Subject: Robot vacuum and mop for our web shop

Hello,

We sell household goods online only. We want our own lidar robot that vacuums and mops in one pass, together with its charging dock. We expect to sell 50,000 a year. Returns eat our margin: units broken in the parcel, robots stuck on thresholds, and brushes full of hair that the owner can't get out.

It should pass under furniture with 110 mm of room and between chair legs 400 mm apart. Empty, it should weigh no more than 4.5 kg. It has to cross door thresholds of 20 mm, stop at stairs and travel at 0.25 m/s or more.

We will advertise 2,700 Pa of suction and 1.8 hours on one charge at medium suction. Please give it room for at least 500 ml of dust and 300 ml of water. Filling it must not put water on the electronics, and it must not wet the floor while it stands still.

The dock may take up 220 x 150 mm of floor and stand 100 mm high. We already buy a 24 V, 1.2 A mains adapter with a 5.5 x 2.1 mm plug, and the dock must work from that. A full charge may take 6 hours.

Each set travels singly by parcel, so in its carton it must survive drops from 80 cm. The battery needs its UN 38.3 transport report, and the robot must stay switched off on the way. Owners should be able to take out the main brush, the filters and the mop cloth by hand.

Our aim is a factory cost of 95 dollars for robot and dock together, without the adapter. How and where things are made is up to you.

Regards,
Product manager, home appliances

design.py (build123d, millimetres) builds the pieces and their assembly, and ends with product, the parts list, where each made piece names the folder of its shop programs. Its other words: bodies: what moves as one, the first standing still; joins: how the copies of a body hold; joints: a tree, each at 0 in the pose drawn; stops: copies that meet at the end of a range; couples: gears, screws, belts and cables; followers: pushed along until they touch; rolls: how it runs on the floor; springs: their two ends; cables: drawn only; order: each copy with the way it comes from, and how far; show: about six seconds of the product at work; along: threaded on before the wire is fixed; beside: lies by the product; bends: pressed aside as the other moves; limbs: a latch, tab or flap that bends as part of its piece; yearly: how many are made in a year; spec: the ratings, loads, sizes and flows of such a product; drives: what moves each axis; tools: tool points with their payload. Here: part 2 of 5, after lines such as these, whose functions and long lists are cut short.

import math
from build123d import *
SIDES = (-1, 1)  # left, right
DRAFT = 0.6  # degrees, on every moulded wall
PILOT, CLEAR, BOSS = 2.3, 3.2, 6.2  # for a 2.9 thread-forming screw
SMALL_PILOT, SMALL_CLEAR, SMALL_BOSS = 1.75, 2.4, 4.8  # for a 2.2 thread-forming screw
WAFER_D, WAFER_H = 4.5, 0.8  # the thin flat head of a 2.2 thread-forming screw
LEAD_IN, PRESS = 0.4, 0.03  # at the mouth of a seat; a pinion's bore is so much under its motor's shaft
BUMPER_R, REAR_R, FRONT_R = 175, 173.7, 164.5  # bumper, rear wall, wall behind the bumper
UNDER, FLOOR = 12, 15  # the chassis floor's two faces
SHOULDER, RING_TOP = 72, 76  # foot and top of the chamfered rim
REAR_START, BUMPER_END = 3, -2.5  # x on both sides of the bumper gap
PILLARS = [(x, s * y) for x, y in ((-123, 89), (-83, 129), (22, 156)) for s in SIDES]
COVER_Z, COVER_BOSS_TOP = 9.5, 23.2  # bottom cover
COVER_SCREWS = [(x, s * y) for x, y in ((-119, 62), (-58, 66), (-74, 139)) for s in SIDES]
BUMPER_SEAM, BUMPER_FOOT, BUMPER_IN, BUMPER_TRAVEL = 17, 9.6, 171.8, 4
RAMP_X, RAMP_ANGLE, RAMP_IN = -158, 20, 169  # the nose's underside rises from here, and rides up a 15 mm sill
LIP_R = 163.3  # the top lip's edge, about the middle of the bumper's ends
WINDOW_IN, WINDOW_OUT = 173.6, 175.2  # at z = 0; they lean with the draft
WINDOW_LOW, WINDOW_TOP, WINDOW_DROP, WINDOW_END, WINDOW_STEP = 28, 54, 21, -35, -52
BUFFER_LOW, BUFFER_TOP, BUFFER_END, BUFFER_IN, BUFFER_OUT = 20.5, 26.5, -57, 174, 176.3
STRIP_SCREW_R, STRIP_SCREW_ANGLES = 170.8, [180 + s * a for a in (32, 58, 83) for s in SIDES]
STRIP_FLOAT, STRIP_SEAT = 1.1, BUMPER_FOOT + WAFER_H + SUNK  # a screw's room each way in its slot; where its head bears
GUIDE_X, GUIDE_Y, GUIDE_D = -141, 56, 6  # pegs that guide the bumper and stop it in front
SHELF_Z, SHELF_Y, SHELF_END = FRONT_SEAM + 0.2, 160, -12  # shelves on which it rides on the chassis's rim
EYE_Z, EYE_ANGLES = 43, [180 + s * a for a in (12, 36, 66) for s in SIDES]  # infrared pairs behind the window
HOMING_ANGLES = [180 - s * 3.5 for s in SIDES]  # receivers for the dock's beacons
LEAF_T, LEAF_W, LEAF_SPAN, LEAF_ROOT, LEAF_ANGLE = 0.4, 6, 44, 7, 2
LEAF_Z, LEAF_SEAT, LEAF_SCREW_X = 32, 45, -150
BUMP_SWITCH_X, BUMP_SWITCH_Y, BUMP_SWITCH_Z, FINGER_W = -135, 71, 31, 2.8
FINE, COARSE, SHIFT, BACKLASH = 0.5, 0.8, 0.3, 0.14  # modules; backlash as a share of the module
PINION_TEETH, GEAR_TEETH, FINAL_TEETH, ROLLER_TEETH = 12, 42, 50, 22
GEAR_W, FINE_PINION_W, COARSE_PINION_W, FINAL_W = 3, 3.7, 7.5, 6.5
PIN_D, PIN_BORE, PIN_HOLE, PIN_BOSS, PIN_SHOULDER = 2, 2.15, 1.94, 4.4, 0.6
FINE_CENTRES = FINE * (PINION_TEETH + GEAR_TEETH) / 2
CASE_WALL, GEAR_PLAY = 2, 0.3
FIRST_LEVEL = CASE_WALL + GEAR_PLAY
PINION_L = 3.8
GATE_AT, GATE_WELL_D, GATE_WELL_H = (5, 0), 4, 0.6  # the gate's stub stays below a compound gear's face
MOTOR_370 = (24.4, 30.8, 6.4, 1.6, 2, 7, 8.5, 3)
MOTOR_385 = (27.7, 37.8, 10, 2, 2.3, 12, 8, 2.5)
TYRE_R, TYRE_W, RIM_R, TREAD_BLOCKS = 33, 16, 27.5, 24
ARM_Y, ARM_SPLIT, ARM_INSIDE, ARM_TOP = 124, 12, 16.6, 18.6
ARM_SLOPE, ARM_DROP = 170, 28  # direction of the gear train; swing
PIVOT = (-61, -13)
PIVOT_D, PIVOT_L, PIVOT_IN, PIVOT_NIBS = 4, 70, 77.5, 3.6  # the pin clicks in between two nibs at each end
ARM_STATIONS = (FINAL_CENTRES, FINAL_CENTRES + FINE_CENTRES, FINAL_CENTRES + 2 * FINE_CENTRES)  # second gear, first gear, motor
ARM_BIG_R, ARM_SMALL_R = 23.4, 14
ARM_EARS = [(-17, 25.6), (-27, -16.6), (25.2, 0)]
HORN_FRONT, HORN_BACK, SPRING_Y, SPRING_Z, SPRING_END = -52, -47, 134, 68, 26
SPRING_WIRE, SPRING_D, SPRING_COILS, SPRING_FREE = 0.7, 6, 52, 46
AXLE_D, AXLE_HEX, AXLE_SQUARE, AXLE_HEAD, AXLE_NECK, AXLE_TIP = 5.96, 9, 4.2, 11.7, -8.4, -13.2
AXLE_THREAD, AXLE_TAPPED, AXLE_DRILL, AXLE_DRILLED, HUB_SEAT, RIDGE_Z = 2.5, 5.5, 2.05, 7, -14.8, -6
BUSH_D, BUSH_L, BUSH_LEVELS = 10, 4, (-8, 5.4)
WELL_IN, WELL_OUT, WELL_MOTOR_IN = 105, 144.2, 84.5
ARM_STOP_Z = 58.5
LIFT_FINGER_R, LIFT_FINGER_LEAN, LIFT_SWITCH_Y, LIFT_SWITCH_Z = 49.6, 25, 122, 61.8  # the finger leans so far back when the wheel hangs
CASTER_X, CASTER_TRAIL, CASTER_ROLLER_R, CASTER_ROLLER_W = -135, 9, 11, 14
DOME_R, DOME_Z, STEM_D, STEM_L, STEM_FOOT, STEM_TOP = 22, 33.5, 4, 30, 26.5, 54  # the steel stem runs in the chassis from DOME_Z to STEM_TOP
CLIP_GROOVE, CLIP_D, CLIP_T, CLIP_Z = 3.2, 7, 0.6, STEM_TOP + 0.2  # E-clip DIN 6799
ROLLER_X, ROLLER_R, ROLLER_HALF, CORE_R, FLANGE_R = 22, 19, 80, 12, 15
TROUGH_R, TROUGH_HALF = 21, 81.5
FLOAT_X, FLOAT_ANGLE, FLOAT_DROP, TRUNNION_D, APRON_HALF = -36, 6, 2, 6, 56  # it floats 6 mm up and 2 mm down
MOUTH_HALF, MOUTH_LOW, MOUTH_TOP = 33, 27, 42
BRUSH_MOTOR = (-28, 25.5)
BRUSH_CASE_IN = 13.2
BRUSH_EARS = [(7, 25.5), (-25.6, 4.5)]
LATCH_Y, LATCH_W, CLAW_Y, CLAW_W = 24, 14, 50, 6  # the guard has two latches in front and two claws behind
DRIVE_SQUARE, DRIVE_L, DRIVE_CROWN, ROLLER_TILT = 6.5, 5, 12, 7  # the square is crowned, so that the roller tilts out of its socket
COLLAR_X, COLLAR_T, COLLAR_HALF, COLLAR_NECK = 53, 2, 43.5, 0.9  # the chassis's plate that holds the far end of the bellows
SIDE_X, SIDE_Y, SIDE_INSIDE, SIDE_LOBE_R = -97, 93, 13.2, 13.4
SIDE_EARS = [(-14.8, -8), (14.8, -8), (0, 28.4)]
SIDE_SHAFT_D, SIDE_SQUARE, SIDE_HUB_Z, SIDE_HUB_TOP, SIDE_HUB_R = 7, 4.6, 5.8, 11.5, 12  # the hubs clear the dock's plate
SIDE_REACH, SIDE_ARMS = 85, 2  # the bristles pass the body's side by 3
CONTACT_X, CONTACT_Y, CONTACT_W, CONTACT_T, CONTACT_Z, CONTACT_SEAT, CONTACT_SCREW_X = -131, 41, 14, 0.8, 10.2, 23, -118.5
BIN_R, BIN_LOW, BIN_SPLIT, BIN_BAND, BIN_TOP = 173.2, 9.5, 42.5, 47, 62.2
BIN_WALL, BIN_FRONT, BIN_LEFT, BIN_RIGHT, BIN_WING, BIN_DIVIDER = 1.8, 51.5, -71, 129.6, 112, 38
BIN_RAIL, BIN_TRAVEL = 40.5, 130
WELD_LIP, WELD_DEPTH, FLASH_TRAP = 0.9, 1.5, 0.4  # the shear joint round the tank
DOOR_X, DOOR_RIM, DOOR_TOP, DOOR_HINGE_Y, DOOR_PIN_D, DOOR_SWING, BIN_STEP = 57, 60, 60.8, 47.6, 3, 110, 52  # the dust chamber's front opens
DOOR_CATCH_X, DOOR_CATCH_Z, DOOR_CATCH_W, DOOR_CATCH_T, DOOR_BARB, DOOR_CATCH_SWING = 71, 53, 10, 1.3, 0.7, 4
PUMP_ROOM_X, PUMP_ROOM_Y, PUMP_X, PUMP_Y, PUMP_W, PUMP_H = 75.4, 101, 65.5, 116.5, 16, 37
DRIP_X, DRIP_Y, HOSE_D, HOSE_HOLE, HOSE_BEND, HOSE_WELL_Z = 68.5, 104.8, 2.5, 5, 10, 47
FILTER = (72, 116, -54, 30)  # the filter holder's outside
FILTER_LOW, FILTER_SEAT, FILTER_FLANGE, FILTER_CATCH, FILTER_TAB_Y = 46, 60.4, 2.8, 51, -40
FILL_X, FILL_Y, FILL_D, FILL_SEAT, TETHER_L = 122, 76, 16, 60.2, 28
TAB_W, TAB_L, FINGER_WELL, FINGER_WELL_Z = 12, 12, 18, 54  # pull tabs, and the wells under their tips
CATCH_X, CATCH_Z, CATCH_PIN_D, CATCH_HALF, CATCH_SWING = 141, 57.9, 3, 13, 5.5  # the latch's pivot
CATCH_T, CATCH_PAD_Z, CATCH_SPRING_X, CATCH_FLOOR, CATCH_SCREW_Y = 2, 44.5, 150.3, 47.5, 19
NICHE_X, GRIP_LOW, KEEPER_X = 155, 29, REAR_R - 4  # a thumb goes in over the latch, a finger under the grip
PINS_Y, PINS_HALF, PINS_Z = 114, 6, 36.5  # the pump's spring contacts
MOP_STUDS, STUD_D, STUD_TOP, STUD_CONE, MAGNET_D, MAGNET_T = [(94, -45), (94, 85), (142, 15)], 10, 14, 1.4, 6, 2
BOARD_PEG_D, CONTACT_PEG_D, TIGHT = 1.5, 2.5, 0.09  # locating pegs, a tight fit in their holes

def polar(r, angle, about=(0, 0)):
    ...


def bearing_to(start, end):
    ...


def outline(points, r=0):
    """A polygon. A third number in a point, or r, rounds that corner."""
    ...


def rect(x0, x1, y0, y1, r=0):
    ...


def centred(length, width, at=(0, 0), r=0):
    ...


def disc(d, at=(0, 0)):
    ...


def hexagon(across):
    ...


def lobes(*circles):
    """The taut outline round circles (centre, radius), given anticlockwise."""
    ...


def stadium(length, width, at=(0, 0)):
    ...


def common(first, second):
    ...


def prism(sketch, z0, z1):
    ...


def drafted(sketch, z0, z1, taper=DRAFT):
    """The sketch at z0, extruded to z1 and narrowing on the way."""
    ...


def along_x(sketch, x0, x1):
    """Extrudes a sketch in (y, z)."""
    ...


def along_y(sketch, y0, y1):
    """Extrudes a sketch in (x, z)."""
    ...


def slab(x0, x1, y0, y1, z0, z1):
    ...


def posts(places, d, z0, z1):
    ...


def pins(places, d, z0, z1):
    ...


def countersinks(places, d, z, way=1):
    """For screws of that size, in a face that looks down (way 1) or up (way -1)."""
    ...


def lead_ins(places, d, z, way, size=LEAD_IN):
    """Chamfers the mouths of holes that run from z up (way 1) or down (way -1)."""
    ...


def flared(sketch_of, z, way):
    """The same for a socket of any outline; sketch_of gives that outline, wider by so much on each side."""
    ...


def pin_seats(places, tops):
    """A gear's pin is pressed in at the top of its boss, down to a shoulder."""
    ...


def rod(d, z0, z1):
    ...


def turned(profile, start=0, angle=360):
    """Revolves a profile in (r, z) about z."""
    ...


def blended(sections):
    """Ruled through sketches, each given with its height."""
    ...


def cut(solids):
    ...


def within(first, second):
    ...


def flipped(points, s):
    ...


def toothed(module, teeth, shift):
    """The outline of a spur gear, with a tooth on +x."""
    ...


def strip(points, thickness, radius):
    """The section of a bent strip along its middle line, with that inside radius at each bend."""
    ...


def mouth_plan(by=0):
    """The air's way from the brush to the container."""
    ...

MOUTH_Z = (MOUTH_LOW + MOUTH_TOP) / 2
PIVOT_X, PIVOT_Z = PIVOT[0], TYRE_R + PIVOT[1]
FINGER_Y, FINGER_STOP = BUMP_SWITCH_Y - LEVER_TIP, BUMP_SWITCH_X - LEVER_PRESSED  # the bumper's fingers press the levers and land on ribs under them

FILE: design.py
def make_bottom_cover():
    """Shuts the battery bay and holds the wheel pivots and the brush frame in their seats"""
    half = [(-112.5, 0), (-112.5, 52), (-123.5, 56), (-123.5, 70), (-116, 78), (-116, 100), (-80, 131), (-78, 142), (-66, 148.5), (-47, 148.5), (-47, 68), (-21, 68), (-21, 36), (-30, 34), (-30, 0)]  # with finger room at the guard's latches
    rest = -21.8  # the brush frame hangs on two posts that end here
    rest_z = ROLLER_R - (rest - FLOAT_X) * math.tan(math.radians(FLOAT_DROP))
    with BuildPart() as cover:
        add(prism(outline(half[1:-1] + flipped(half[1:-1], -1)[::-1], 1.5), COVER_Z, UNDER))
        for s in SIDES:
            add([prism(rect(PIVOT_X - 1.8, PIVOT_X + 1.8, s * y0, s * y1), UNDER, PIVOT_Z - PIVOT_D / 2) for y0, y1 in ((PIVOT_IN + 1, PIVOT_IN + 4), (WELL_OUT + 0.2, PIVOT_IN + PIVOT_L - 0.5))])
            add([prism(centred(5.6, 2.6, (FLOAT_X, s * (APRON_HALF + 4))), UNDER, ROLLER_R - TRUNNION_D / 2 - 0.1), drafted(centred(2.4, 10, (rest - 1.2, s * 45)), UNDER, rest_z)])
        cut([*pins(COVER_SCREWS, CLEAR, COVER_Z, UNDER), *countersinks(COVER_SCREWS, 2.9, COVER_Z), *pins([(SIDE_X, s * SIDE_Y) for s in SIDES], 2 * SIDE_HUB_R + 3, COVER_Z, UNDER), *pins(PILLARS[2:4], 9, COVER_Z, UNDER)])
    return cover.part


# ---- Bumper ----

def window_outline(by=0):
    """The window as seen from the side."""
    return outline([(-190, WINDOW_LOW - by), (WINDOW_STEP - by, WINDOW_LOW - by, 1 - by), (WINDOW_STEP - by, WINDOW_DROP - by, 1.5 + by), (WINDOW_END + by, WINDOW_DROP - by, 1.5 + by),
                    (WINDOW_END - 0.4 + by, WINDOW_TOP + by, 1.5 + by), (-190, WINDOW_TOP + by)])


def buffer_outline(by=0):
    return outline([(-190, BUFFER_LOW - by), (BUFFER_END + by, BUFFER_LOW - by, 1.2), (BUFFER_END + by, BUFFER_TOP + by, 1.2), (-190, BUFFER_TOP + by)])


def band(r0, r1, side_view, lean=0):
    step = 80 * math.tan(math.radians(lean))
    return within(turned([(r0, 0), (r1, 0), (r1 - step, 80), (r0 - step, 80)], 85, 190), along_y(side_view, -200, 200))


def eye_holes():
    """Each runs straight along x or y, as its slide does."""
    holes = []
    for a in EYE_ANGLES + HOMING_ANGLES:
        x, y = polar(BUMPER_IN + 0.5, a)
        holes.append(along_x(centred(8, 4.5, (y, EYE_Z), 1.5), x - 7, x + 5) if abs(x) > abs(y) else along_y(centred(8, 4.5, (x, EYE_Z), 1.5), y - 5, y + 5))
    return holes


STRIP_SCREWS = [polar(STRIP_SCREW_R, a) for a in STRIP_SCREW_ANGLES]
BEHIND_BUMPER = (BUMPER_END, 200, -200, 200, 0, 90)

def make_bumper():
    with BuildPart() as bumper:
        add(turned([(BUMPER_R, BUMPER_SEAM), (BUMPER_R - 0.55, SHOULDER), (168.2, 75.3), (162, 75.4), (162, 74), (166, 73.6), (BUMPER_IN - 0.55, 70.4), (BUMPER_IN, BUMPER_SEAM)], 85, 190))
        add(within(Pos(BUMPER_END) * turned([(LIP_R - 1, 75), (LIP_R + 2.4, 75), (LIP_R + 1.8, RING_TOP), (LIP_R - 1, RING_TOP)], 90, 180), slab(-200, BUMPER_END - 6, -200, 200, 70, 80)))  # bead
        cut([Pos(BUMPER_END) * rod(2 * LIP_R, 70, 80), slab(*BEHIND_BUMPER)])
        add([*posts(STRIP_SCREWS, SMALL_BOSS, SHELF_Z, BUMPER_SEAM), *[prism(common(disc(2 * BUMPER_IN + 1), rect(-90, SHELF_END, s * SHELF_Y, s * 180)), SHELF_Z, SHELF_Z + 2) for s in SIDES]])
        add([prism(rect(-159.5, FINGER_STOP - BUMPER_TRAVEL - 0.04, s * FINGER_Y - FINGER_W / 2, s * FINGER_Y + FINGER_W / 2), SHELF_Z, BUMP_SWITCH_Z + 5.3) for s in SIDES])  # fingers
        cut([band(WINDOW_IN, 180, window_outline(0.1), DRAFT), band(BUFFER_IN, 180, buffer_outline(0.05)), *eye_holes(), *pins(STRIP_SCREWS, SMALL_PILOT, BUMPER_SEAM, SHELF_Z)])
    return bumper.part


def make_bumper_window():
    with BuildPart() as window:
        add(band(WINDOW_IN, WINDOW_OUT, window_outline(), DRAFT))
    return window.part


def make_buffer_strip():
    with BuildPart() as buffer:
        section = [(BUFFER_IN, BUFFER_LOW), (BUFFER_OUT, BUFFER_LOW, 0.7), (BUFFER_OUT, BUFFER_TOP, 0.7), (BUFFER_IN, BUFFER_TOP)]
        add(within(turned(section, 95, 170), along_y(buffer_outline(0.02), -200, 200)))
    return buffer.part


def under_ramp(by=0):
    """All that lies under the nose's ramp, or under a plane so far above it."""
    rise = math.tan(math.radians(RAMP_ANGLE))
    return along_y(outline([(x, BUMPER_FOOT + by + (RAMP_X - x) * rise) for x in (RAMP_X + 14, RAMP_X - 22)] + [(RAMP_X - 22, 0), (RAMP_X + 14, 0)]), -200, 200)


def strip_screw_shapes(d, z0, z1):
    """Round at the first screw, which locates the lower strip; drawn out along the strip's arc at the others"""
    slots = [Pos(*at) * Rot(Z=a + 90) * stadium(d + 2 * STRIP_FLOAT, d) for at, a in zip(STRIP_SCREWS[1:], STRIP_SCREW_ANGLES[1:])]
    return [drafted(plan, z0, z1) for plan in (disc(d, STRIP_SCREWS[0]), *slots)]


def make_lower_strip():
    flange = UNDER - 0.3
    with BuildPart() as lower:
        add(turned([(BUMPER_R, BUMPER_SEAM), (BUMPER_R - 0.15, BUMPER_FOOT, 2.2), (159, BUMPER_FOOT), (159, flange), (BUMPER_R - 3.1, flange), (BUMPER_R - 2.6, flange + 0.5), (BUMPER_R - 2.4, BUMPER_SEAM)], 85, 190))
        add(within(turned([(RAMP_IN, flange - 1), (BUMPER_R - 1.2, flange - 1), (BUMPER_R - 1.2, BUMPER_SEAM - 0.3), (RAMP_IN, BUMPER_SEAM - 0.3)], 150, 60), under_ramp(flange - BUMPER_FOOT)))
        cut([slab(*BEHIND_BUMPER), prism(common(disc(2 * 167), rect(-86, 10, -200, 200)), BUMPER_FOOT, flange), under_ramp(), prism(common(disc(2 * RAMP_IN), rect(-200, RAMP_X - 3, -200, 200)), BUMPER_FOOT, flange)])
        add([prism(outline([(-152, s * GUIDE_Y - 6), (GUIDE_X + 5, s * GUIDE_Y - 5, 3), (GUIDE_X + 5, s * GUIDE_Y + 5, 3), (-152, s * GUIDE_Y + 6)]), BUMPER_FOOT, flange) for s in SIDES])
        guides = [(GUIDE_X, s * GUIDE_Y) for s in SIDES]
        add([*[prism(centred(GUIDE_D, GUIDE_D - 0.3, at, GUIDE_D / 2 - 0.16), flange, FLOOR + 0.2) for at in guides], *strip_screw_shapes(SMALL_BOSS, BUMPER_FOOT + 1, BUMPER_SEAM)])
        cut([*strip_screw_shapes(SMALL_CLEAR + 0.1, BUMPER_FOOT, BUMPER_SEAM), *strip_screw_shapes(WAFER_D + 0.3, BUMPER_FOOT, STRIP_SEAT), *pins(guides, 2.6, flange, FLOOR + 1)])
    return lower.part


LEAF_BEND_R, LEAF_WING_R, LEAF_STEM_W = 1.6, 20, 8
LEAF_STEM = [(-FRONT_R - LEAF_T / 2, LEAF_Z), (-FRONT_R - LEAF_T / 2, LEAF_SEAT + LEAF_T / 2), (LEAF_SCREW_X + 4.5, LEAF_SEAT + LEAF_T / 2)]


def make_leaf_spring():
    """T-shaped; its wings press on the bumper"""
    x, reach = LEAF_STEM[0][0], (LEAF_SPAN - LEAF_ROOT) * math.tan(math.radians(LEAF_ANGLE))
    with BuildPart() as leaf:
        add(prism(strip([(x - reach, -LEAF_SPAN), (x, -LEAF_ROOT), (x, LEAF_ROOT), (x - reach, LEAF_SPAN)], LEAF_T, LEAF_WING_R), LEAF_Z - LEAF_W / 2, LEAF_Z + LEAF_W / 2))
        add(along_y(strip(LEAF_STEM, LEAF_T, LEAF_BEND_R), -LEAF_STEM_W / 2, LEAF_STEM_W / 2))
        cut(pins([(LEAF_SCREW_X, 0)], CLEAR, LEAF_SEAT, LEAF_SEAT + 1))
    return leaf.part


CONTACT_LINE = [(CONTACT_X - CONTACT_W / 2, CONTACT_Z + CONTACT_T / 2), (CONTACT_X + CONTACT_W / 2, CONTACT_Z + CONTACT_T / 2),
                (CONTACT_X + CONTACT_W / 2, CONTACT_SEAT + CONTACT_T / 2), (CONTACT_SCREW_X + 4, CONTACT_SEAT + CONTACT_T / 2)]


def make_charging_pad():
    with BuildPart() as pad:
        add(along_y(strip(CONTACT_LINE, CONTACT_T, CONTACT_T), -CONTACT_W / 2, CONTACT_W / 2))
        cut(pins([(CONTACT_SCREW_X, 0)], CLEAR, CONTACT_SEAT, CONTACT_SEAT + 1))
    return pad.part


# ---- Gears ----

def compound_gear(module, pinion_w):
    with BuildPart() as gear:
        add(prism(toothed(FINE, GEAR_TEETH, -SHIFT), 0, GEAR_W))
        add(prism(toothed(module, PINION_TEETH, SHIFT), GEAR_W, GEAR_W + pinion_w))
        cut([rod(PIN_BORE, 0, GEAR_W + pinion_w), *posts([GATE_AT], GATE_WELL_D, 0, GATE_WELL_H)])
    return gear.part


def make_fine_gear():
    return compound_gear(FINE, FINE_PINION_W)


def make_coarse_gear():
    return compound_gear(COARSE, COARSE_PINION_W)


def motor_pinion(shaft):
    with BuildPart() as pinion:
        add(prism(toothed(FINE, PINION_TEETH, SHIFT), 0, PINION_L))
        cut(rod(shaft - PRESS, 0, PINION_L))
    return pinion.part


def make_pinion():
    return motor_pinion(MOTOR_370[4])


def make_brush_pinion():
    return motor_pinion(MOTOR_385[4])


FINAL_LEVEL = AXLE_HEAD - 2


def make_final_gear():
    """On the wheel's axle, whose hexagon head it takes; case and cover shut it in."""
    with BuildPart() as gear:
        add(prism(toothed(COARSE, FINAL_TEETH, -SHIFT), 0, FINAL_W))
        cut([turned([(7.6, 2.2), (16.4, 2.2), (16.5, FINAL_W), (7.5, FINAL_W)]), prism(hexagon(AXLE_HEX + 0.1), 2, FINAL_W), rod(AXLE_D + 0.1, 0, 2),
             flared(lambda by: hexagon(AXLE_HEX + 0.1 + 2 * by), FINAL_W, -1), *lead_ins([(0, 0)], AXLE_D + 0.1, 2, -1)])
    return gear.part


def make_idler_gear():
    with BuildPart() as gear:
        add(prism(toothed(COARSE, ROLLER_TEETH, -SHIFT), 0, FINAL_W))
        cut([turned([(2.9, 2.4), (5.3, 2.4), (5.4, FINAL_W), (2.8, FINAL_W)]), rod(PIN_BORE, 0, FINAL_W)])
    return gear.part


ROLLER_GEAR_LEVEL, ROLLER_HUB_D = BRUSH_CASE_IN - GEAR_PLAY - FINAL_W, 13


def drive_square(by=0):
    return Rot(Z=45) * centred(DRIVE_SQUARE + 2 * by, DRIVE_SQUARE + 2 * by)


def make_roller_gear():
    """Its square socket drives the roller."""
    with BuildPart() as gear:
        add([prism(toothed(COARSE, ROLLER_TEETH, SHIFT), ROLLER_GEAR_LEVEL, ROLLER_GEAR_LEVEL + FINAL_W), rod(ROLLER_HUB_D, 0.2, ROLLER_GEAR_LEVEL), rod(4, ROLLER_GEAR_LEVEL, BRUSH_CASE_IN + CASE_WALL)])
        cut([drafted(drive_square(0.12), 0, DRIVE_L + 1.2), flared(lambda by: drive_square(0.12 + by), 0.2, 1), drafted(disc(4.4), DRIVE_L, 10.5),
             turned([(4.4, ROLLER_GEAR_LEVEL + 2.4), (6, ROLLER_GEAR_LEVEL + 2.4), (6.1, BRUSH_CASE_IN), (4.3, BRUSH_CASE_IN)])])
    return gear.part


SIDE_SHOULDER = SIDE_HUB_TOP - FLOOR


def make_side_output_gear():
    with BuildPart() as gear:
        add([prism(toothed(FINE, GEAR_TEETH, -SHIFT), FIRST_LEVEL, FIRST_LEVEL + GEAR_W), rod(SIDE_SHAFT_D, SIDE_SHOULDER, FIRST_LEVEL), drafted(centred(SIDE_SQUARE, SIDE_SQUARE), SIDE_SHOULDER, SIDE_SHOULDER - 3.5)])
        cut([rod(SMALL_PILOT, SIDE_SHOULDER - 4, -1), drafted(disc(3.2), FIRST_LEVEL + GEAR_W, -1)])
    return gear.part


# ---- Wheel modules ----

def arm_stations(hand=1):
    return [polar(r, hand * ARM_SLOPE) for r in ARM_STATIONS]


def motor_screws(motor, at, toward):
    """The motor's two screws stand across the line to its first gear."""
    return [polar(motor[6], toward + s * 90, at) for s in SIDES]


def arm_plan(inset=0):
    return lobes(((0, 0), ARM_BIG_R - inset), (arm_stations()[2], ARM_SMALL_R - inset))


TUBE_IN, TUBE_OUT, PIVOT_BORE = WELL_MOTOR_IN + 0.5 - ARM_Y, WELL_OUT - 0.7 - ARM_Y, PIVOT_D + 0.2


def make_left_arm_case():
    """Gear case and swing arm in one. Each bush stands on a shoulder, with the hub or the final gear in front of it."""
    second, first, motor = arm_stations()
    px, py = PIVOT
    knee, tip = (polar(r, 90 + ARM_DROP - LIFT_FINGER_LEAN, PIVOT) for r in (40, LIFT_FINGER_R))
    finger = outline([(px + 4.5, 20), knee, tip, (tip[0] - 2.4, tip[1] - 0.2, 1), (px - 5, 25.8), (px + 2.2, 18)])  # presses the lift switch and meets the lower stop
    brace = outline([(px + 3.5, 20), (HORN_FRONT + 1, 22), (HORN_FRONT + 1, 25), (knee[0] - 0.5, knee[1] - 0.2)])
    with BuildPart() as case:
        add(drafted(arm_plan(), ARM_SPLIT, 0))
        add([*posts(ARM_EARS, SMALL_BOSS + 0.6, ARM_SPLIT, 4), *posts([PIVOT], 8.6, ARM_SPLIT, TUBE_IN), *posts([PIVOT], 8.6, ARM_SPLIT, TUBE_OUT), *posts([(0, 0)], 14.2, 0, BUSH_LEVELS[0]),
             drafted(outline([(px, py - 3), (px + 8, py - 2), (-40, -6), (-56, 2), (px - 3, py)]), ARM_SPLIT, ARM_SPLIT - 3.6), drafted(finger, ARM_SPLIT, 0), prism(brace, ARM_SPLIT - 2, ARM_SPLIT),
             prism(outline([(HORN_FRONT - 3, 21), (HORN_BACK + 6, 21), (HORN_BACK, 30), (HORN_BACK, 37.6, 1), (HORN_FRONT, 37.6, 1), (HORN_FRONT, 36.2), (HORN_FRONT + 1.2, SPRING_Z - TYRE_R), (HORN_FRONT, 33.8), (HORN_FRONT, 26)]), ARM_SPLIT - 3.6, ARM_SPLIT),
             drafted(rect(-1.5, 1.5, ARM_BIG_R - 1.5, ARM_STOP_Z - TYRE_R), ARM_SPLIT, 0)])  # meets the upper stop
        cut(drafted(arm_plan(CASE_WALL), ARM_SPLIT, CASE_WALL))
        add([*posts([(0, 0)], 14.2, CASE_WALL, FINAL_LEVEL - GEAR_PLAY), *pins([first], PIN_BOSS, CASE_WALL, FIRST_LEVEL - 0.1), *pins([second], PIN_BOSS, CASE_WALL, FIRST_LEVEL + GEAR_W + GEAR_PLAY)])
        cut([*[rod(BUSH_D - TIGHT, z, z + BUSH_L) for z in BUSH_LEVELS], drafted(disc(AXLE_D + 1.6), -8, 9), *pins([motor], MOTOR_370[2] + 0.1, 0, CASE_WALL),
             *pin_seats([first, second], [FIRST_LEVEL - 0.1, FIRST_LEVEL + GEAR_W + GEAR_PLAY]),
             *lead_ins([(0, 0)], BUSH_D - TIGHT, BUSH_LEVELS[0], 1), *lead_ins([(0, 0)], BUSH_D - TIGHT, BUSH_LEVELS[1] + BUSH_L, -1), *lead_ins([motor], MOTOR_370[2] + 0.1, 0, 1),
             *pins(motor_screws(MOTOR_370, motor, ARM_SLOPE), CLEAR, 0, CASE_WALL), *pins(ARM_EARS, SMALL_PILOT, 4, ARM_SPLIT), *pins([PIVOT], PIVOT_BORE, TUBE_IN, TUBE_OUT)])
    return case.part


def make_left_arm_cover():
    second, first, _ = arm_stations()
    first_end, second_end = FIRST_LEVEL + GEAR_W + FINE_PINION_W + 0.2, ARM_INSIDE - 0.2
    with BuildPart() as cover:
        add([drafted(arm_plan(), ARM_SPLIT, ARM_TOP), *pins(ARM_EARS, SMALL_BOSS + 0.6, ARM_SPLIT, ARM_SPLIT + 2)])
        cut([drafted(arm_plan(CASE_WALL), ARM_SPLIT, ARM_INSIDE), *pins(ARM_EARS, 4.5, ARM_SPLIT + 2, ARM_TOP)])
        add([*posts([first], PIN_BOSS, ARM_INSIDE, first_end), *pins([second], PIN_BOSS, second_end, ARM_INSIDE)])
        cut([*pins([first, second], PIN_D + 0.04, 0, ARM_TOP), *lead_ins([first], PIN_D, first_end, 1), *lead_ins([second], PIN_D, second_end, 1), *pins(ARM_EARS, SMALL_CLEAR, ARM_SPLIT, ARM_TOP)])
    return cover.part


def mirrored(part):
    with BuildPart() as twin:
        add(part.mirror(Plane.XZ))
    return twin.part


def make_right_arm_case():
    return mirrored(make_left_arm_case())


def make_right_arm_cover():
    return mirrored(make_left_arm_cover())


AXLE_HEAD_H, AXLE_POINT = 4, [(AXLE_D / 2 - 0.8, AXLE_TIP), (AXLE_D / 2, AXLE_TIP + 0.8)]  # the square's corners are chamfered, and lead it through the bushes


def make_wheel_axle():
    with BuildPart() as axle:
        add([prism(hexagon(AXLE_HEX), AXLE_HEAD, AXLE_HEAD + AXLE_HEAD_H), rod(AXLE_D, AXLE_NECK, AXLE_HEAD),
             within(prism(centred(AXLE_SQUARE, AXLE_SQUARE), AXLE_TIP, AXLE_NECK), turned([(0, AXLE_TIP), *AXLE_POINT, (AXLE_D / 2, AXLE_HEAD), (0, AXLE_HEAD)]))])
        cut([rod(AXLE_THREAD, AXLE_TIP, AXLE_TIP + AXLE_TAPPED), rod(AXLE_DRILL, AXLE_TIP, AXLE_TIP + AXLE_DRILLED)])
    return axle.part


TYRE_IN, TYRE_OUT = -1 - TYRE_W, -1


def ridge(r):
    return [(r, RIDGE_Z - 0.6), (r + 0.6, RIDGE_Z), (r, RIDGE_Z + 0.6)]


def square_socket(across, by=0):
    return centred(across + 0.1 + 2 * by, across + 0.1 + 2 * by)


def make_wheel_hub():
    """A screw draws it onto the axle's square. Its sleeve overlaps the bearing boss and keeps hair out; its ridge holds the tyre."""
    with BuildPart() as hub:
        add(turned([(0, TYRE_IN), (RIM_R - 0.15, TYRE_IN), *ridge(RIM_R), (RIM_R - 0.1, TYRE_OUT), (RIM_R - 2, TYRE_OUT), (RIM_R - 2.2, TYRE_IN + 2), (9.6, TYRE_IN + 2), (9.4, -4), (7.9, -4),
                    (7.7, TYRE_IN + 2), (5.2, TYRE_IN + 2), (5.1, AXLE_NECK), (0, AXLE_NECK)]))
        add([Rot(Z=a) * drafted(rect(9, RIM_R - 1.5, -0.8, 0.8), TYRE_IN + 2, -7) for a in range(0, 360, 60)])
        cut([prism(square_socket(AXLE_SQUARE), AXLE_TIP, 0), flared(lambda by: square_socket(AXLE_SQUARE, by), AXLE_NECK, -1), rod(AXLE_THREAD + 0.2, TYRE_IN, 0), rod(6, TYRE_IN, HUB_SEAT)])
    return hub.part


def make_tyre():
    """Two staggered rows of blocks; it is stretched over the rim."""
    middle, pitch = (TYRE_IN + TYRE_OUT) / 2, 360 / TREAD_BLOCKS
    with BuildPart() as tyre:
        add(turned([(RIM_R - 0.6, TYRE_IN), (TYRE_R - 0.9, TYRE_IN), (TYRE_R - 0.1, TYRE_IN + 1), (TYRE_R, middle), (TYRE_R - 0.1, TYRE_OUT - 1), (TYRE_R - 0.9, TYRE_OUT), (RIM_R - 0.8, TYRE_OUT),
                    *ridge(RIM_R - 0.73)[::-1]]))
        cut([Rot(Z=(k + shift) * pitch) * drafted(rect(TYRE_R - 1.8, TYRE_R + 2, -1.4, 1.4), z, middle + way * 0.6, 1) for k in range(TREAD_BLOCKS) for shift, z, way in ((0.25, TYRE_IN, -1), (0.75, TYRE_OUT, 1))])
    return tyre.part


def coil(outer, wire, length):
    with BuildPart() as spring:
        with BuildSketch():
            Circle(outer / 2)
            Circle(outer / 2 - wire, mode=Mode.SUBTRACT)
        extrude(amount=length)
    return spring.part


def make_wheel_spring():
    return coil(SPRING_D, SPRING_WIRE, SPRING_END - HORN_BACK)


# ---- Caster. Its origin lies on the floor under the swivel. ----

CASTER_PIN_D, CASTER_PIN_L, FORK_RIM, SKID_Z = 2.5, 20, 17, 3.5


def caster_pin_hole(d):
    return along_y(disc(d, (CASTER_TRAIL, CASTER_ROLLER_R)), -CASTER_PIN_L / 2 - 1, CASTER_PIN_L / 2 + 1)


def make_caster_fork():
    """Its cheeks are skids that lift the roller onto a sill; a small collar takes the weight."""
    r, top, cheek, half = DOME_R - 0.8, DOME_Z - 0.8, CASTER_ROLLER_W / 2 + 0.3, 17.6
    skid = outline([(-half, FORK_RIM), (0.2 - half, UNDER + 0.5, 2), (CASTER_TRAIL - 5, SKID_Z, 6), (CASTER_TRAIL + 3, SKID_Z, 3), (half - 0.2, UNDER, 3), (half, FORK_RIM)])
    with BuildPart() as fork:
        add(turned([(r - 2, FORK_RIM), (r, FORK_RIM), (r - 0.3, top, 2), (3, top), (3, DOME_Z), (0, DOME_Z), (0, STEM_FOOT - 1.6), (4, STEM_FOOT - 1.6), (4.1, top - 2), (r - 2.3, top - 2)]))
        for s in SIDES:
            add(within(drafted(rect(-20, 20, s * cheek, s * (cheek + 2.7)), top - 1, FORK_RIM), rod(2 * r - 2, 0, top)))
            add(within(along_y(skid, -20, 20), drafted(rect(-20, 20, s * (cheek + 0.15), s * (cheek + 2.55)), FORK_RIM, 0)))
        cut([caster_pin_hole(CASTER_PIN_D - 0.06), rod(STEM_D - 0.06, STEM_FOOT, DOME_Z), *lead_ins([(0, 0)], STEM_D, DOME_Z, -1, 0.3)])
    return fork.part


def make_caster_stem():
    """Grooved pin with a neck for an E-clip, DIN 1469 form C; its grooves are not drawn"""
    neck = CLIP_Z - STEM_FOOT
    with BuildPart() as stem:
        add(make_dowel(STEM_D, STEM_L))
        cut(turned([(CLIP_GROOVE / 2, neck - 0.05), (STEM_D, neck - 0.05), (STEM_D, neck + CLIP_T), (CLIP_GROOVE / 2, neck + CLIP_T)]))
    return stem.part


def make_caster_clip():
    with BuildPart() as clip:
        add(rod(CLIP_D, 0, CLIP_T))
        cut([rod(CLIP_GROOVE, 0, CLIP_T), prism(outline([(0, -1.35), (1.2, -1.35), (4, -2), (4, 2), (1.2, 1.35), (0, 1.35)]), 0, CLIP_T)])
    return clip.part


def make_caster_roller():
    r, half = CASTER_ROLLER_R, CASTER_ROLLER_W / 2
    with BuildPart() as roller:
        with BuildSketch(Plane.XZ):
            with BuildLine():
                ThreePointArc((r - 1.8, -half), (r, 0), (r - 1.8, half))
                Polyline((r - 1.8, half), (CASTER_PIN_D / 2 + 0.1, half), (CASTER_PIN_D / 2 + 0.1, -half), (r - 1.8, -half))
            make_face()
        revolve(axis=Axis.Z)
        cut([turned([(3.4, s), (r - 3.6, s), (r - 3.5, s * half), (3.3, s * half)]) for s in SIDES])
    return roller.part


# ---- Main brush. Frame and guard have their origin on the roller's axis. ----

FRAME_WALL = 2
TROUGH_OUT, FRAME_HALF = TROUGH_R + FRAME_WALL, TROUGH_HALF + FRAME_WALL
BEARING_CAP_D, GUARD_LOW = 11, -15
BRUSH_GEAR = polar(FINE_CENTRES, bearing_to(BRUSH_MOTOR, (0, 0)), BRUSH_MOTOR)
IDLER_CENTRES, PINION_CENTRES = COARSE * ROLLER_TEETH, COARSE * (PINION_TEETH + ROLLER_TEETH) / 2
BRUSH_IDLER = polar(IDLER_CENTRES, bearing_to((0, 0), BRUSH_GEAR) - math.degrees(math.acos((IDLER_CENTRES ** 2 + math.hypot(*BRUSH_GEAR) ** 2 - PINION_CENTRES ** 2) / (2 * IDLER_CENTRES * math.hypot(*BRUSH_GEAR)))))
LATCH_OUT, LATCH_BARB, LATCH_TOP, LATCH_TAB = TROUGH_OUT + 6.5, 0.8, 13.3, -8.5
CLAW_OUT, CLAW_TOE, GUARD_TILT = TROUGH_OUT + 3.2, 1, 20


def mouth(x0, x1):
    return Pos(Z=MOUTH_Z - ROLLER_R) * along_x(mouth_plan(), x0, x1)


def frame_pilots(reach=0):
    return [along_y(disc(PILOT, at), -FRAME_HALF - reach, -FRAME_HALF + 8.5) for at in BRUSH_EARS]


def end_seats():
    return [along_y(disc(BEARING_CAP_D), s * (TROUGH_HALF - 1), s * (FRAME_HALF + 1)) for s in SIDES]


def web(side_view, y0, y1, z0=0, z1=40):
    """A side view in (x, z) between two drafted faces."""
    return within(along_y(side_view, -200, 200), drafted(rect(-100, 100, y0, y1), z0, z1))


def make_brush_frame():
    front, duct_top = FLOAT_X - ROLLER_X, MOUTH_TOP - ROLLER_R + 2
    with BuildPart() as frame:
        add([web(disc(2 * TROUGH_OUT), -FRAME_HALF, FRAME_HALF),
             web(outline([(-6, 0), (TROUGH_OUT, 0), (TROUGH_OUT - 0.3, duct_top + 2), (2, duct_top + 2), (-6, TROUGH_R)]), -MOUTH_HALF - 4, MOUTH_HALF + 4),
             prism(rect(front, 0, -APRON_HALF, APRON_HALF), 0, FRAME_WALL), *[slab(0, CLAW_OUT + 2.2, s * (CLAW_Y - CLAW_W / 2 - 2.6), s * APRON_HALF, 0, FRAME_WALL) for s in SIDES],
             *[web(outline([(front - 4, 0), (-19, 0), (-19, 11), (front - 3.9, 4.5)]), y, y + 2.2) for y in (-APRON_HALF, -1.1, APRON_HALF - 2.2)],
             *[along_y(disc(TRUNNION_D, (front, 0)), s * (APRON_HALF - 2), s * (APRON_HALF + 6.5)) for s in SIDES],
             *[along_y(outline([(x - 3, low), (x + 3, low), (x + 2.9, z + 3, 2.5), (x - 2.9, z + 3, 2.5)]), -FRAME_HALF, -FRAME_HALF + 8) for (x, z), low in zip(BRUSH_EARS, (12, 0))]])
        cut([web(disc(2 * TROUGH_R), -TROUGH_HALF, TROUGH_HALF),
             web(outline([(-5, 0), (TROUGH_R, 0), (TROUGH_R - 0.3, duct_top), (2.8, duct_top), (-5, TROUGH_R - 2)]), -MOUTH_HALF - 2, MOUTH_HALF + 2),
             mouth(TROUGH_R - 2, 30), *end_seats(), *frame_pilots(),
             *[slab(-LATCH_OUT - 0.15, -TROUGH_OUT - 0.3, s * LATCH_Y - LATCH_W / 2 - 0.3, s * LATCH_Y + LATCH_W / 2 + 0.3, 0, FRAME_WALL) for s in SIDES],
             *[slab(TROUGH_OUT + 0.05, CLAW_OUT, s * CLAW_Y - CLAW_W / 2 - 0.3, s * CLAW_Y + CLAW_W / 2 + 0.3, 0, FRAME_WALL) for s in SIDES]])
    return frame.part


def make_brush_guard():
    """A ramp in front of the opening. It is hooked in behind and swung shut; two tabs in front pinch it open."""
    catch, leg, out = FRAME_WALL + 0.05, TROUGH_OUT + 0.7, LATCH_OUT
    latch = [(TROUGH_OUT - 1, -3), (leg + 1.4, -3), (leg + 1.55, LATCH_TOP - 1.4, 0.7), (out - 2.45, LATCH_TOP - 1.4, 0.7), (out - 1.4, catch), (out - 1.3, LATCH_TAB), (out - 0.12, LATCH_TAB), (out, catch),
             (out + LATCH_BARB, catch), (out + LATCH_BARB, catch + 0.4), (out - 0.3, catch + 3.4), (out - 1.2, LATCH_TOP, 1.8), (leg + 0.2, LATCH_TOP, 1.8), (leg, 0), (TROUGH_OUT - 1, 0)]
    claw = [(TROUGH_OUT - 1, -4), (TROUGH_OUT + 0.9, -4), (CLAW_OUT - 0.9, 0), (CLAW_OUT - 0.1, catch), (CLAW_OUT + CLAW_TOE, catch), (CLAW_OUT + CLAW_TOE, catch + 1.1), (CLAW_OUT + 0.1, catch + 2.1),
            (TROUGH_OUT + 1.9, catch + 2.1), (TROUGH_OUT + 0.3, 0), (TROUGH_OUT - 1, 0)]
    with BuildPart() as guard:
        add(web(outline([(-TROUGH_OUT, 0), (0.15 - TROUGH_OUT, -10.5), (-17, GUARD_LOW), (TROUGH_OUT - 0.2, GUARD_LOW), (TROUGH_OUT, 0)]), -FRAME_HALF, FRAME_HALF, 0, -20))
        for side_view, y, w in ((outline([(-u, *rest) for u, *rest in latch]), LATCH_Y, LATCH_W), (outline(claw), CLAW_Y, CLAW_W)):
            for s in SIDES:
                sides = [drafted(rect(-40, 40, s * y - w / 2, s * y + w / 2), 0, z) for z in (-20, 20)]
                add(within(along_y(side_view, -100, 100), sides[0] + sides[1]))
        cut(web(outline([(-TROUGH_R, 0), (0.15 - TROUGH_R, -9.5), (-16.3, GUARD_LOW + 2), (TROUGH_R - 0.2, GUARD_LOW + 2), (TROUGH_R, 0)]), -TROUGH_HALF, TROUGH_HALF, 0, -20))
        cut([prism(rect(-14.8, 16, -TROUGH_HALF + 0.4, TROUGH_HALF - 0.4), GUARD_LOW, GUARD_LOW + 2), *end_seats()])
    return guard.part


LIP_T, LIP_H, LIP_L = 1, 8, 160


def make_guard_lip():
    with BuildPart() as lip:
        with BuildSketch():
            Rectangle(LIP_H, LIP_L)
        extrude(amount=LIP_T)
    return lip.part


BOOT_X = ROLLER_X + TROUGH_OUT - 0.2
BOOT_T, BOOT_BEND, BOOT_FLANGE, BOOT_LIP = 0.85, 0.5, 3.4, 2.4
BOOT_FOLD, BOOT_ROOT, BOOT_CREST = 7.5, 4.6, 3.6  # the fold's depth, and its width at both ends
BOOT_NECK, BOOT_END = COLLAR_X - BOOT_X, DOOR_X - BOOT_X + 0.4


def boot_fold():
    """The fold's section, swept round the mouth."""
    root, crest, middle = BOOT_T / 2, BOOT_FOLD - BOOT_T / 2, BOOT_NECK / 2
    line = [(root, 0), (root, middle - BOOT_ROOT / 2), (crest, middle - BOOT_CREST / 2), (crest, middle + BOOT_CREST / 2), (root, middle + BOOT_ROOT / 2), (root, BOOT_NECK)]
    return Solid.sweep(Plane.YZ * Pos(MOUTH_TOP - MOUTH_Z) * strip(line, BOOT_T, BOOT_BEND), mouth_plan().outer_wire())


def make_duct_boot():
    """A bellows of one deep fold, in EPDM of 30 Shore A, from the frame's mouth to the chassis's plate, into which it is buttoned. Its lip stays on the container however the brush floats."""
    lip = BOOT_NECK + COLLAR_T
    with BuildPart() as boot:
        add([*[prism(mouth_plan(BOOT_FLANGE), z, z + BOOT_T) for z in (0, BOOT_NECK - BOOT_T)],
             prism(mouth_plan(COLLAR_NECK + 0.04), BOOT_NECK, lip), blended([(mouth_plan(1.3), lip), (mouth_plan(BOOT_LIP + 1.2), BOOT_END)])])
        cut([prism(mouth_plan(), 0, lip), blended([(mouth_plan(), lip), (mouth_plan(BOOT_LIP), BOOT_END)])])
        add(boot_fold())
    return boot.part


CORE_BORE, BLADE_T, BLADE_ROOT, DRIVE_Z = 20.4, 1.5, CORE_R + 0.3, FRAME_HALF + 3


def roller_bore():
    return drafted(disc(CORE_BORE), -ROLLER_HALF, ROLLER_HALF - 2.5, 0.5)


def drive_bore():
    return drafted(disc(3.2), ROLLER_HALF - 3, FRAME_HALF + DRIVE_L - 1.6)


def make_roller_core():
    """Along z, with the square drive at the top and a channel for each blade."""
    with BuildPart() as core:
        add(turned([(0, -ROLLER_HALF), (FLANGE_R, -ROLLER_HALF), (FLANGE_R, 2 - ROLLER_HALF), (CORE_R, 2.1 - ROLLER_HALF), (CORE_R, ROLLER_HALF - 2.1), (FLANGE_R, ROLLER_HALF - 2),
                    (FLANGE_R, ROLLER_HALF - 0.2), (4.2, ROLLER_HALF), (4.2, FRAME_HALF - 0.8), (2.6, FRAME_HALF + 0.4), (0, FRAME_HALF + 0.4)]))
        add([slab(s * (CORE_R - 1), s * (FLANGE_R - 0.3), -2, 2, 1 - ROLLER_HALF, ROLLER_HALF - 1) for s in SIDES])
        add([drafted(drive_square(), DRIVE_Z, z, DRIVE_CROWN) for z in (FRAME_HALF - 1, FRAME_HALF + DRIVE_L)])
        cut([roller_bore(), drive_bore(),
             *[slab(s * BLADE_ROOT, s * 16, -BLADE_T / 2 + 0.05, BLADE_T / 2 - 0.05, 2.1 - ROLLER_HALF, ROLLER_HALF - 2.1) for s in SIDES]])
    return core.part


def make_roller_end():
    with BuildPart() as end:
        add(turned([(0, -7), (1.7, -7), (2, -6.7), (2, -0.2), (3.6, -0.2), (3.6, 0), (CORE_BORE / 2 + 0.045, 0), (CORE_BORE / 2 - 0.02, 7), (CORE_BORE / 2 - 1.8, 7), (CORE_BORE / 2 - 2, 2), (0, 2)]))
    return end.part


def make_bearing_cap():
    """Lies in the end walls of frame and guard, with a flange on each side of them."""
    r = BEARING_CAP_D / 2
    with BuildPart() as cap:
        add(turned([(2.1, -1.15), (r + 1.6, -1.15), (r + 1.6, -0.15), (r - 0.03, -0.15), (r - 0.03, FRAME_WALL + 0.1), (r + 1.6, FRAME_WALL + 0.1), (r + 1.6, FRAME_WALL + 1.6), (3.6, FRAME_WALL + 1.6), (3.5, 7.2), (0, 7.2), (0, 5.7), (2.1, 5.7)]))
    return cap.part


BLADE_L, BLADE_TIP = 2 * ROLLER_HALF - 4.6, ROLLER_R - 0.02

def make_roller_blade():
    with BuildPart() as blade:
        with BuildSketch():
            with Locations(((BLADE_ROOT + BLADE_TIP) / 2, 0)):
                Rectangle(BLADE_TIP - BLADE_ROOT, BLADE_L)
        extrude(amount=BLADE_T)
    return blade.part


def make_bristle_row():
    """A chevron of nylon tufts."""
    with BuildPart() as row:
        places = [(38 + 6.9 * abs(k), 4.9 * k) for k in range(-15, 16)]
        roots = [Vector(*polar(CORE_R + 0.9, a), z) for a, z in places]
        add([Location((0, 0, z), (0, 0, a)) * along_x(disc(3), CORE_R, ROLLER_R - 0.06) for a, z in places]
            + [Solid.make_cylinder(0.6, (q - p).length - 1.6, Plane(p + (q - p).normalized() * 0.8, z_dir=q - p)) for p, q in zip(roots, roots[1:])])
    return row.part


def brush_case_plan(inset=0):
    return lobes(((0, 0), 12.6 - inset), (BRUSH_IDLER, 12.2 - inset), (BRUSH_MOTOR, 14.2 - inset))


def make_brush_case():
    with BuildPart() as case:
        add([drafted(brush_case_plan(), BRUSH_CASE_IN, 0), *posts(BRUSH_EARS, BOSS, BRUSH_CASE_IN, 0)])
        cut(drafted(brush_case_plan(CASE_WALL), BRUSH_CASE_IN, CASE_WALL))
        add([*posts(BRUSH_EARS, BOSS - 0.4, CASE_WALL, BRUSH_CASE_IN), *posts([(0, 0)], ROLLER_HUB_D + 3.6, CASE_WALL, ROLLER_GEAR_LEVEL - 0.2),
             *pins([BRUSH_GEAR], PIN_BOSS, CASE_WALL, FIRST_LEVEL - 0.1), *pins([BRUSH_IDLER], PIN_BOSS, CASE_WALL, ROLLER_GEAR_LEVEL - 0.2)])
        cut([rod(ROLLER_HUB_D + 0.2, 0, BRUSH_CASE_IN), *lead_ins([(0, 0)], ROLLER_HUB_D + 0.2, ROLLER_GEAR_LEVEL - 0.2, -1), *pin_seats([BRUSH_GEAR, BRUSH_IDLER], [FIRST_LEVEL - 0.1, ROLLER_GEAR_LEVEL - 0.2]),
             *pins([BRUSH_MOTOR], MOTOR_385[2] + 0.1, 0, CASE_WALL), *lead_ins([BRUSH_MOTOR], MOTOR_385[2] + 0.1, 0, 1),
             *pins(motor_screws(MOTOR_385, BRUSH_MOTOR, bearing_to(BRUSH_MOTOR, BRUSH_GEAR)), 2.8, 0, CASE_WALL), *posts(BRUSH_EARS, CLEAR + 0.2, BRUSH_CASE_IN, 0)])
    return case.part


def make_brush_case_cover():
    with BuildPart() as cover:
        add([prism(brush_case_plan(), 0, CASE_WALL), *pins(BRUSH_EARS, BOSS, 0, CASE_WALL)])
        cut([rod(4.2, 0, CASE_WALL), *lead_ins([(0, 0)], 4.2, 0, 1), *pins([BRUSH_GEAR, BRUSH_IDLER], PIN_D + 0.04, 0, CASE_WALL), *lead_ins([BRUSH_GEAR, BRUSH_IDLER], PIN_D, 0, 1),
             *pins(BRUSH_EARS, CLEAR, 0, CASE_WALL)])
    return cover.part


# ---- Side brushes ----

SIDE_FIRST, SIDE_SECOND = polar(FINE_CENTRES, 60), polar(FINE_CENTRES, 120)
SIDE_SECOND_LEVEL = FIRST_LEVEL + FINE_PINION_W + GEAR_W  # top of each gear, which lies pinion down
SIDE_FIRST_LEVEL = SIDE_SECOND_LEVEL + GEAR_W + 0.4
SIDE_EAR_Z = SIDE_INSIDE - 3


def side_plan(inset=0):
    return lobes(*[(at, SIDE_LOBE_R - inset) for at in ((0, 0), SIDE_FIRST, SIDE_SECOND)])


def side_ears(z0, z1):
    middle = (0, FINE_CENTRES / math.sqrt(3))
    return [prism(lobes((ear, 3.4), (polar(-2.5, bearing_to(middle, ear), ear), 4.6)), z0, z1) for ear in SIDE_EARS]


def make_side_case():
    first_seat = SIDE_FIRST_LEVEL - GEAR_W - FINE_PINION_W - 0.1
    with BuildPart() as case:
        add([drafted(side_plan(), SIDE_INSIDE, 0), *side_ears(SIDE_EAR_Z, SIDE_INSIDE), drafted(disc(SIDE_SHAFT_D + 4.6), 0, SIDE_SHOULDER + 0.3)])
        cut(drafted(side_plan(CASE_WALL), SIDE_INSIDE, CASE_WALL))
        add([rod(SIDE_SHAFT_D + 3, CASE_WALL, FIRST_LEVEL - 0.1), *pins([SIDE_SECOND], PIN_BOSS, CASE_WALL, FIRST_LEVEL - 0.1), *pins([SIDE_FIRST], PIN_BOSS, CASE_WALL, first_seat)])
        cut([rod(SIDE_SHAFT_D + 0.2, SIDE_SHOULDER, FIRST_LEVEL), *lead_ins([(0, 0)], SIDE_SHAFT_D + 0.2, FIRST_LEVEL - 0.1, -1, 0.3), *pin_seats([SIDE_FIRST, SIDE_SECOND], [first_seat, FIRST_LEVEL - 0.1]),
             *pins(SIDE_EARS, CLEAR, SIDE_EAR_Z, SIDE_INSIDE)])
    return case.part


def make_side_cover():
    """Carries the motor."""
    bosses = [(at, level + 0.2 - SIDE_INSIDE) for at, level in ((SIDE_FIRST, SIDE_FIRST_LEVEL), (SIDE_SECOND, SIDE_SECOND_LEVEL))]
    with BuildPart() as cover:
        add([prism(side_plan(), 0, CASE_WALL), *side_ears(0, CASE_WALL), *[prism(disc(PIN_BOSS, at), end, 0) for at, end in bosses]])
        cut([rod(MOTOR_370[2] + 0.1, 0, CASE_WALL), *pins([SIDE_FIRST, SIDE_SECOND], PIN_D + 0.04, -5, CASE_WALL), *pins(SIDE_EARS + motor_screws(MOTOR_370, (0, 0), 60), CLEAR, 0, CASE_WALL)])
        cut([*lead_ins([(0, 0)], MOTOR_370[2] + 0.1, CASE_WALL, -1), *[cone for at, end in bosses for cone in lead_ins([at], PIN_D, end, 1)]])
    return cover.part


TUFT_ROOT, TUFT_Z, TUFT_W, SIDE_HUB_RIM = 5.5, 8.4, 2.6, 7.4


def make_side_brush_hub():
    """A round cup that turns within the bottom cover's hole; its chamfer rides over a sill."""
    r, top, floor = SIDE_HUB_R, SIDE_HUB_TOP, SIDE_HUB_Z + 2
    with BuildPart() as hub:
        add(turned([(0, SIDE_HUB_Z), (r - 3, SIDE_HUB_Z), (r, SIDE_HUB_RIM), (r - 0.05, top - 0.6), (r - 1.8, top - 0.6), (r - 1.9, floor + 0.6), (r - 3, floor), (5, floor), (4.9, top), (0, top)]))
        for a in range(0, 360, 360 // SIDE_ARMS):
            add(Rot(Z=a) * slab(4, r - 1, -2.8, 2.8, floor, TUFT_Z + 2))
            cut(Rot(Z=a) * slab(TUFT_ROOT, r + 1, -TUFT_W / 2, TUFT_W / 2, TUFT_Z - 0.4, top))
        cut([prism(square_socket(SIDE_SQUARE), floor, top), flared(lambda by: square_socket(SIDE_SQUARE, by), top, -1), rod(SMALL_CLEAR, SIDE_HUB_Z, top)])
    return hub.part


def make_bristle_tuft():
    """Nylon bristles that fan out toward the floor."""
    with BuildPart() as tuft:
        add(slab(TUFT_ROOT, SIDE_HUB_R, -TUFT_W / 2, TUFT_W / 2, TUFT_Z - 0.4, TUFT_Z + 1.4))
        for k in range(-2, 3):
            start, end = Vector(SIDE_HUB_R - 0.6, 0.42 * k, TUFT_Z + 0.4), Vector(SIDE_REACH, 2.4 * k, 0.4)
            add(Solid.make_cylinder(0.4, (end - start).length, Plane(start, z_dir=end - start)))
    return tuft.part


# ---- Container, air duct and mop ----

def bin_plan(inset=0):
    """Set back for the door, and notched for the latch."""
    niche = CATCH_HALF + inset
    sides = [(DOOR_RIM + inset, BIN_LEFT + inset), (BIN_WING + inset, BIN_LEFT + inset), (BIN_WING + inset, -200), (200, -200), (200, -niche), (NICHE_X - inset, -niche), (NICHE_X - inset, niche), (200, niche),
             (200, BIN_RIGHT - inset), (BIN_FRONT + inset, BIN_RIGHT - inset), (BIN_FRONT + inset, BIN_STEP + inset), (DOOR_RIM + inset, BIN_STEP + inset)]
    return common(disc(2 * (BIN_R - inset)), outline(sides))


def doorway():
    return rect(DOOR_RIM - 2, DOOR_RIM + 4, BIN_LEFT + BIN_WALL, BIN_DIVIDER)


def tank_plan(by=0):
    w = BIN_WALL - by
    return common(bin_plan(w), outline([(0, BIN_DIVIDER + w), (200, BIN_DIVIDER + w), (200, 200), (PUMP_ROOM_X + w, 200), (PUMP_ROOM_X + w, PUMP_ROOM_Y - w), (0, PUMP_ROOM_Y - w)]))


def bin_rooms():
    """The dust chamber, open in front, the water tank and the dry room of the pump."""
    dust, pump = (common(bin_plan(BIN_WALL), room) for room in (rect(0, 200, -200, BIN_DIVIDER), rect(0, PUMP_ROOM_X, PUMP_ROOM_Y, 200)))
    return [(dust + doorway()).face(), tank_plan(), pump]


BIN_FLOOR, BIN_ROOF = BIN_LOW + BIN_WALL, BIN_TOP - BIN_WALL
DOOR_AXIS = (DOOR_X + BIN_WALL / 2, DOOR_HINGE_Y)
LINTEL_Z, GRIP_TOP = DOOR_TOP - 3.3, CATCH_PAD_Z - 2.9  # the pressed latch lands on the grip


def hinge_block(z):
    return drafted(rect(DOOR_X - 2.6, DOOR_RIM + 0.85, DOOR_HINGE_Y - 3.2, BIN_STEP + 0.85), BIN_SPLIT, z)


def hinge_room(z):
    """Leaves of the block a lug with a hole for the door's pin."""
    return [drafted(rect(DOOR_X - 5, DOOR_RIM - 0.4, DOOR_HINGE_Y - 5, BIN_STEP - 0.4), z, BIN_SPLIT, -DRAFT), *pins([DOOR_AXIS], DOOR_PIN_D + 0.25, BIN_LOW, BIN_TOP)]


def tub_notches():
    """For the contact block, and over the grip."""
    return [slab(BIN_FRONT - 2, BIN_FRONT + 4, PINS_Y - PINS_HALF, PINS_Y + PINS_HALF, PINS_Z, BIN_SPLIT), slab(BIN_R - 5, BIN_R, -CATCH_HALF, CATCH_HALF, GRIP_TOP, BIN_SPLIT)]


def make_container_tub():
    nest = PUMP_W / 2 + 0.15
    with BuildPart() as tub:
        add(within(drafted(bin_plan(), BIN_SPLIT, BIN_LOW), turned([(0, BIN_LOW), (BIN_R - 1.6, BIN_LOW), (BIN_R + 2, BIN_LOW + 5), (BIN_R + 2, 50), (0, 50)])))
        add([slab(x + 0.5, 108, y, y + s * 3.4, BIN_RAIL, BIN_SPLIT) for x, y, s in ((DOOR_RIM, BIN_LEFT + 0.8, -1), (BIN_FRONT, BIN_RIGHT - 0.8, 1))])  # rails
        add([hinge_block(BIN_LOW), drafted(rect(BIN_R - 4.2, BIN_R - 1.5, -CATCH_HALF - 0.6, CATCH_HALF + 0.6), BIN_SPLIT, GRIP_LOW)])  # the door's lug and the grip
        cut([*[drafted(room, BIN_SPLIT, BIN_FLOOR) for room in bin_rooms()], *hinge_room(BIN_FLOOR), prism(tank_plan(WELD_LIP - 0.02), BIN_SPLIT - WELD_DEPTH - FLASH_TRAP, BIN_SPLIT)])
        add([*posts(MOP_STUDS, STUD_D + 3.6, BIN_FLOOR, STUD_TOP + MAGNET_T + 1.8),
             *[drafted(rib, BIN_FLOOR, BIN_FLOOR + 9) for rib in (rect(BIN_FRONT + 1.5, PUMP_X - nest, PUMP_Y - 0.7, PUMP_Y + 0.7), rect(PUMP_X + nest, PUMP_ROOM_X + 0.3, PUMP_Y - 0.7, PUMP_Y + 0.7),
                                                                  rect(PUMP_X - 0.7, PUMP_X + 0.7, PUMP_Y + nest, BIN_RIGHT - 1.5))]])  # the pump stands between these ribs
        cut([*tub_notches(), *pins(MOP_STUDS, STUD_D, BIN_LOW, STUD_TOP + 0.1), *lead_ins(MOP_STUDS, STUD_D, BIN_LOW, 1, STUD_CONE), *pins(MOP_STUDS, MAGNET_D + 0.15, BIN_LOW, STUD_TOP + MAGNET_T),
             *pins([(DRIP_X, DRIP_Y)], HOSE_D + 0.1, BIN_LOW, BIN_FLOOR)])
    return tub.part


def filter_plan(by=0):
    x0, x1, y0, y1 = FILTER
    return rect(x0 - by, x1 + by, y0 - by, y1 + by, max(4 + by, 1))


FILTER_MIDDLE = (FILTER[0] + FILTER[1]) / 2, (FILTER[2] + FILTER[3]) / 2
FILTER_ENDS = list(zip(SIDES, FILTER[2:]))
FILTER_TAB, FILL_TAB = FILTER[1] + FILTER_FLANGE + TAB_L, FILL_X - FILL_D / 2 - 2.6 - TAB_L  # x of their tips
TETHER = (FILL_X, FILL_Y + TETHER_L)
PUMP_INLET_X = 2 * PUMP_X - DRIP_X
HOSE_X = PUMP_INLET_X + 2 * HOSE_BEND
CATCH_SCREWS, CATCH_SEAT = [(CATCH_X, s * CATCH_SCREW_Y) for s in SIDES], CATCH_Z + CATCH_PIN_D / 2 + 0.1
CATCH_UNDER, CATCH_PIN_END = CATCH_Z - CATCH_T / 2, CATCH_SCREW_Y - 2.4


def finger_wells(by=0):
    """Under the tips of the filter holder's and the fill plug's tabs."""
    return [centred(FINGER_WELL + 6 + 2 * by, FINGER_WELL + 2 * by, at, 5 + by) for at in ((FILTER_TAB + 3, FILTER_TAB_Y), (FILL_TAB - 3, FILL_Y))]


def finger_flute(by=0):
    """Behind the tip of the door's catch."""
    return rect(DOOR_CATCH_X + 5 - by, DOOR_CATCH_X + 21 + by, BIN_LEFT + (1 if by else -6), BIN_LEFT + 5.5 + by, 2)


def hose_well():
    """The pump's hose goes down through its floor into the tank."""
    return drafted(rect(PUMP_ROOM_X - 0.9, HOSE_X + 5.5, PUMP_ROOM_Y - 0.1, DRIP_Y + 4.2), HOSE_WELL_Z, BIN_TOP, -DRAFT)


def latch_seat():
    """Shallow under the latch's tail, deep for its spring."""
    return [drafted(rect(x, NICHE_X + 2, -CATCH_HALF - 0.1, CATCH_HALF + 0.1), z, BIN_TOP + 1, -DRAFT) for x, z in ((CATCH_X - 6.5, CATCH_UNDER - 2), (CATCH_SPRING_X - 4.6, CATCH_FLOOR))]
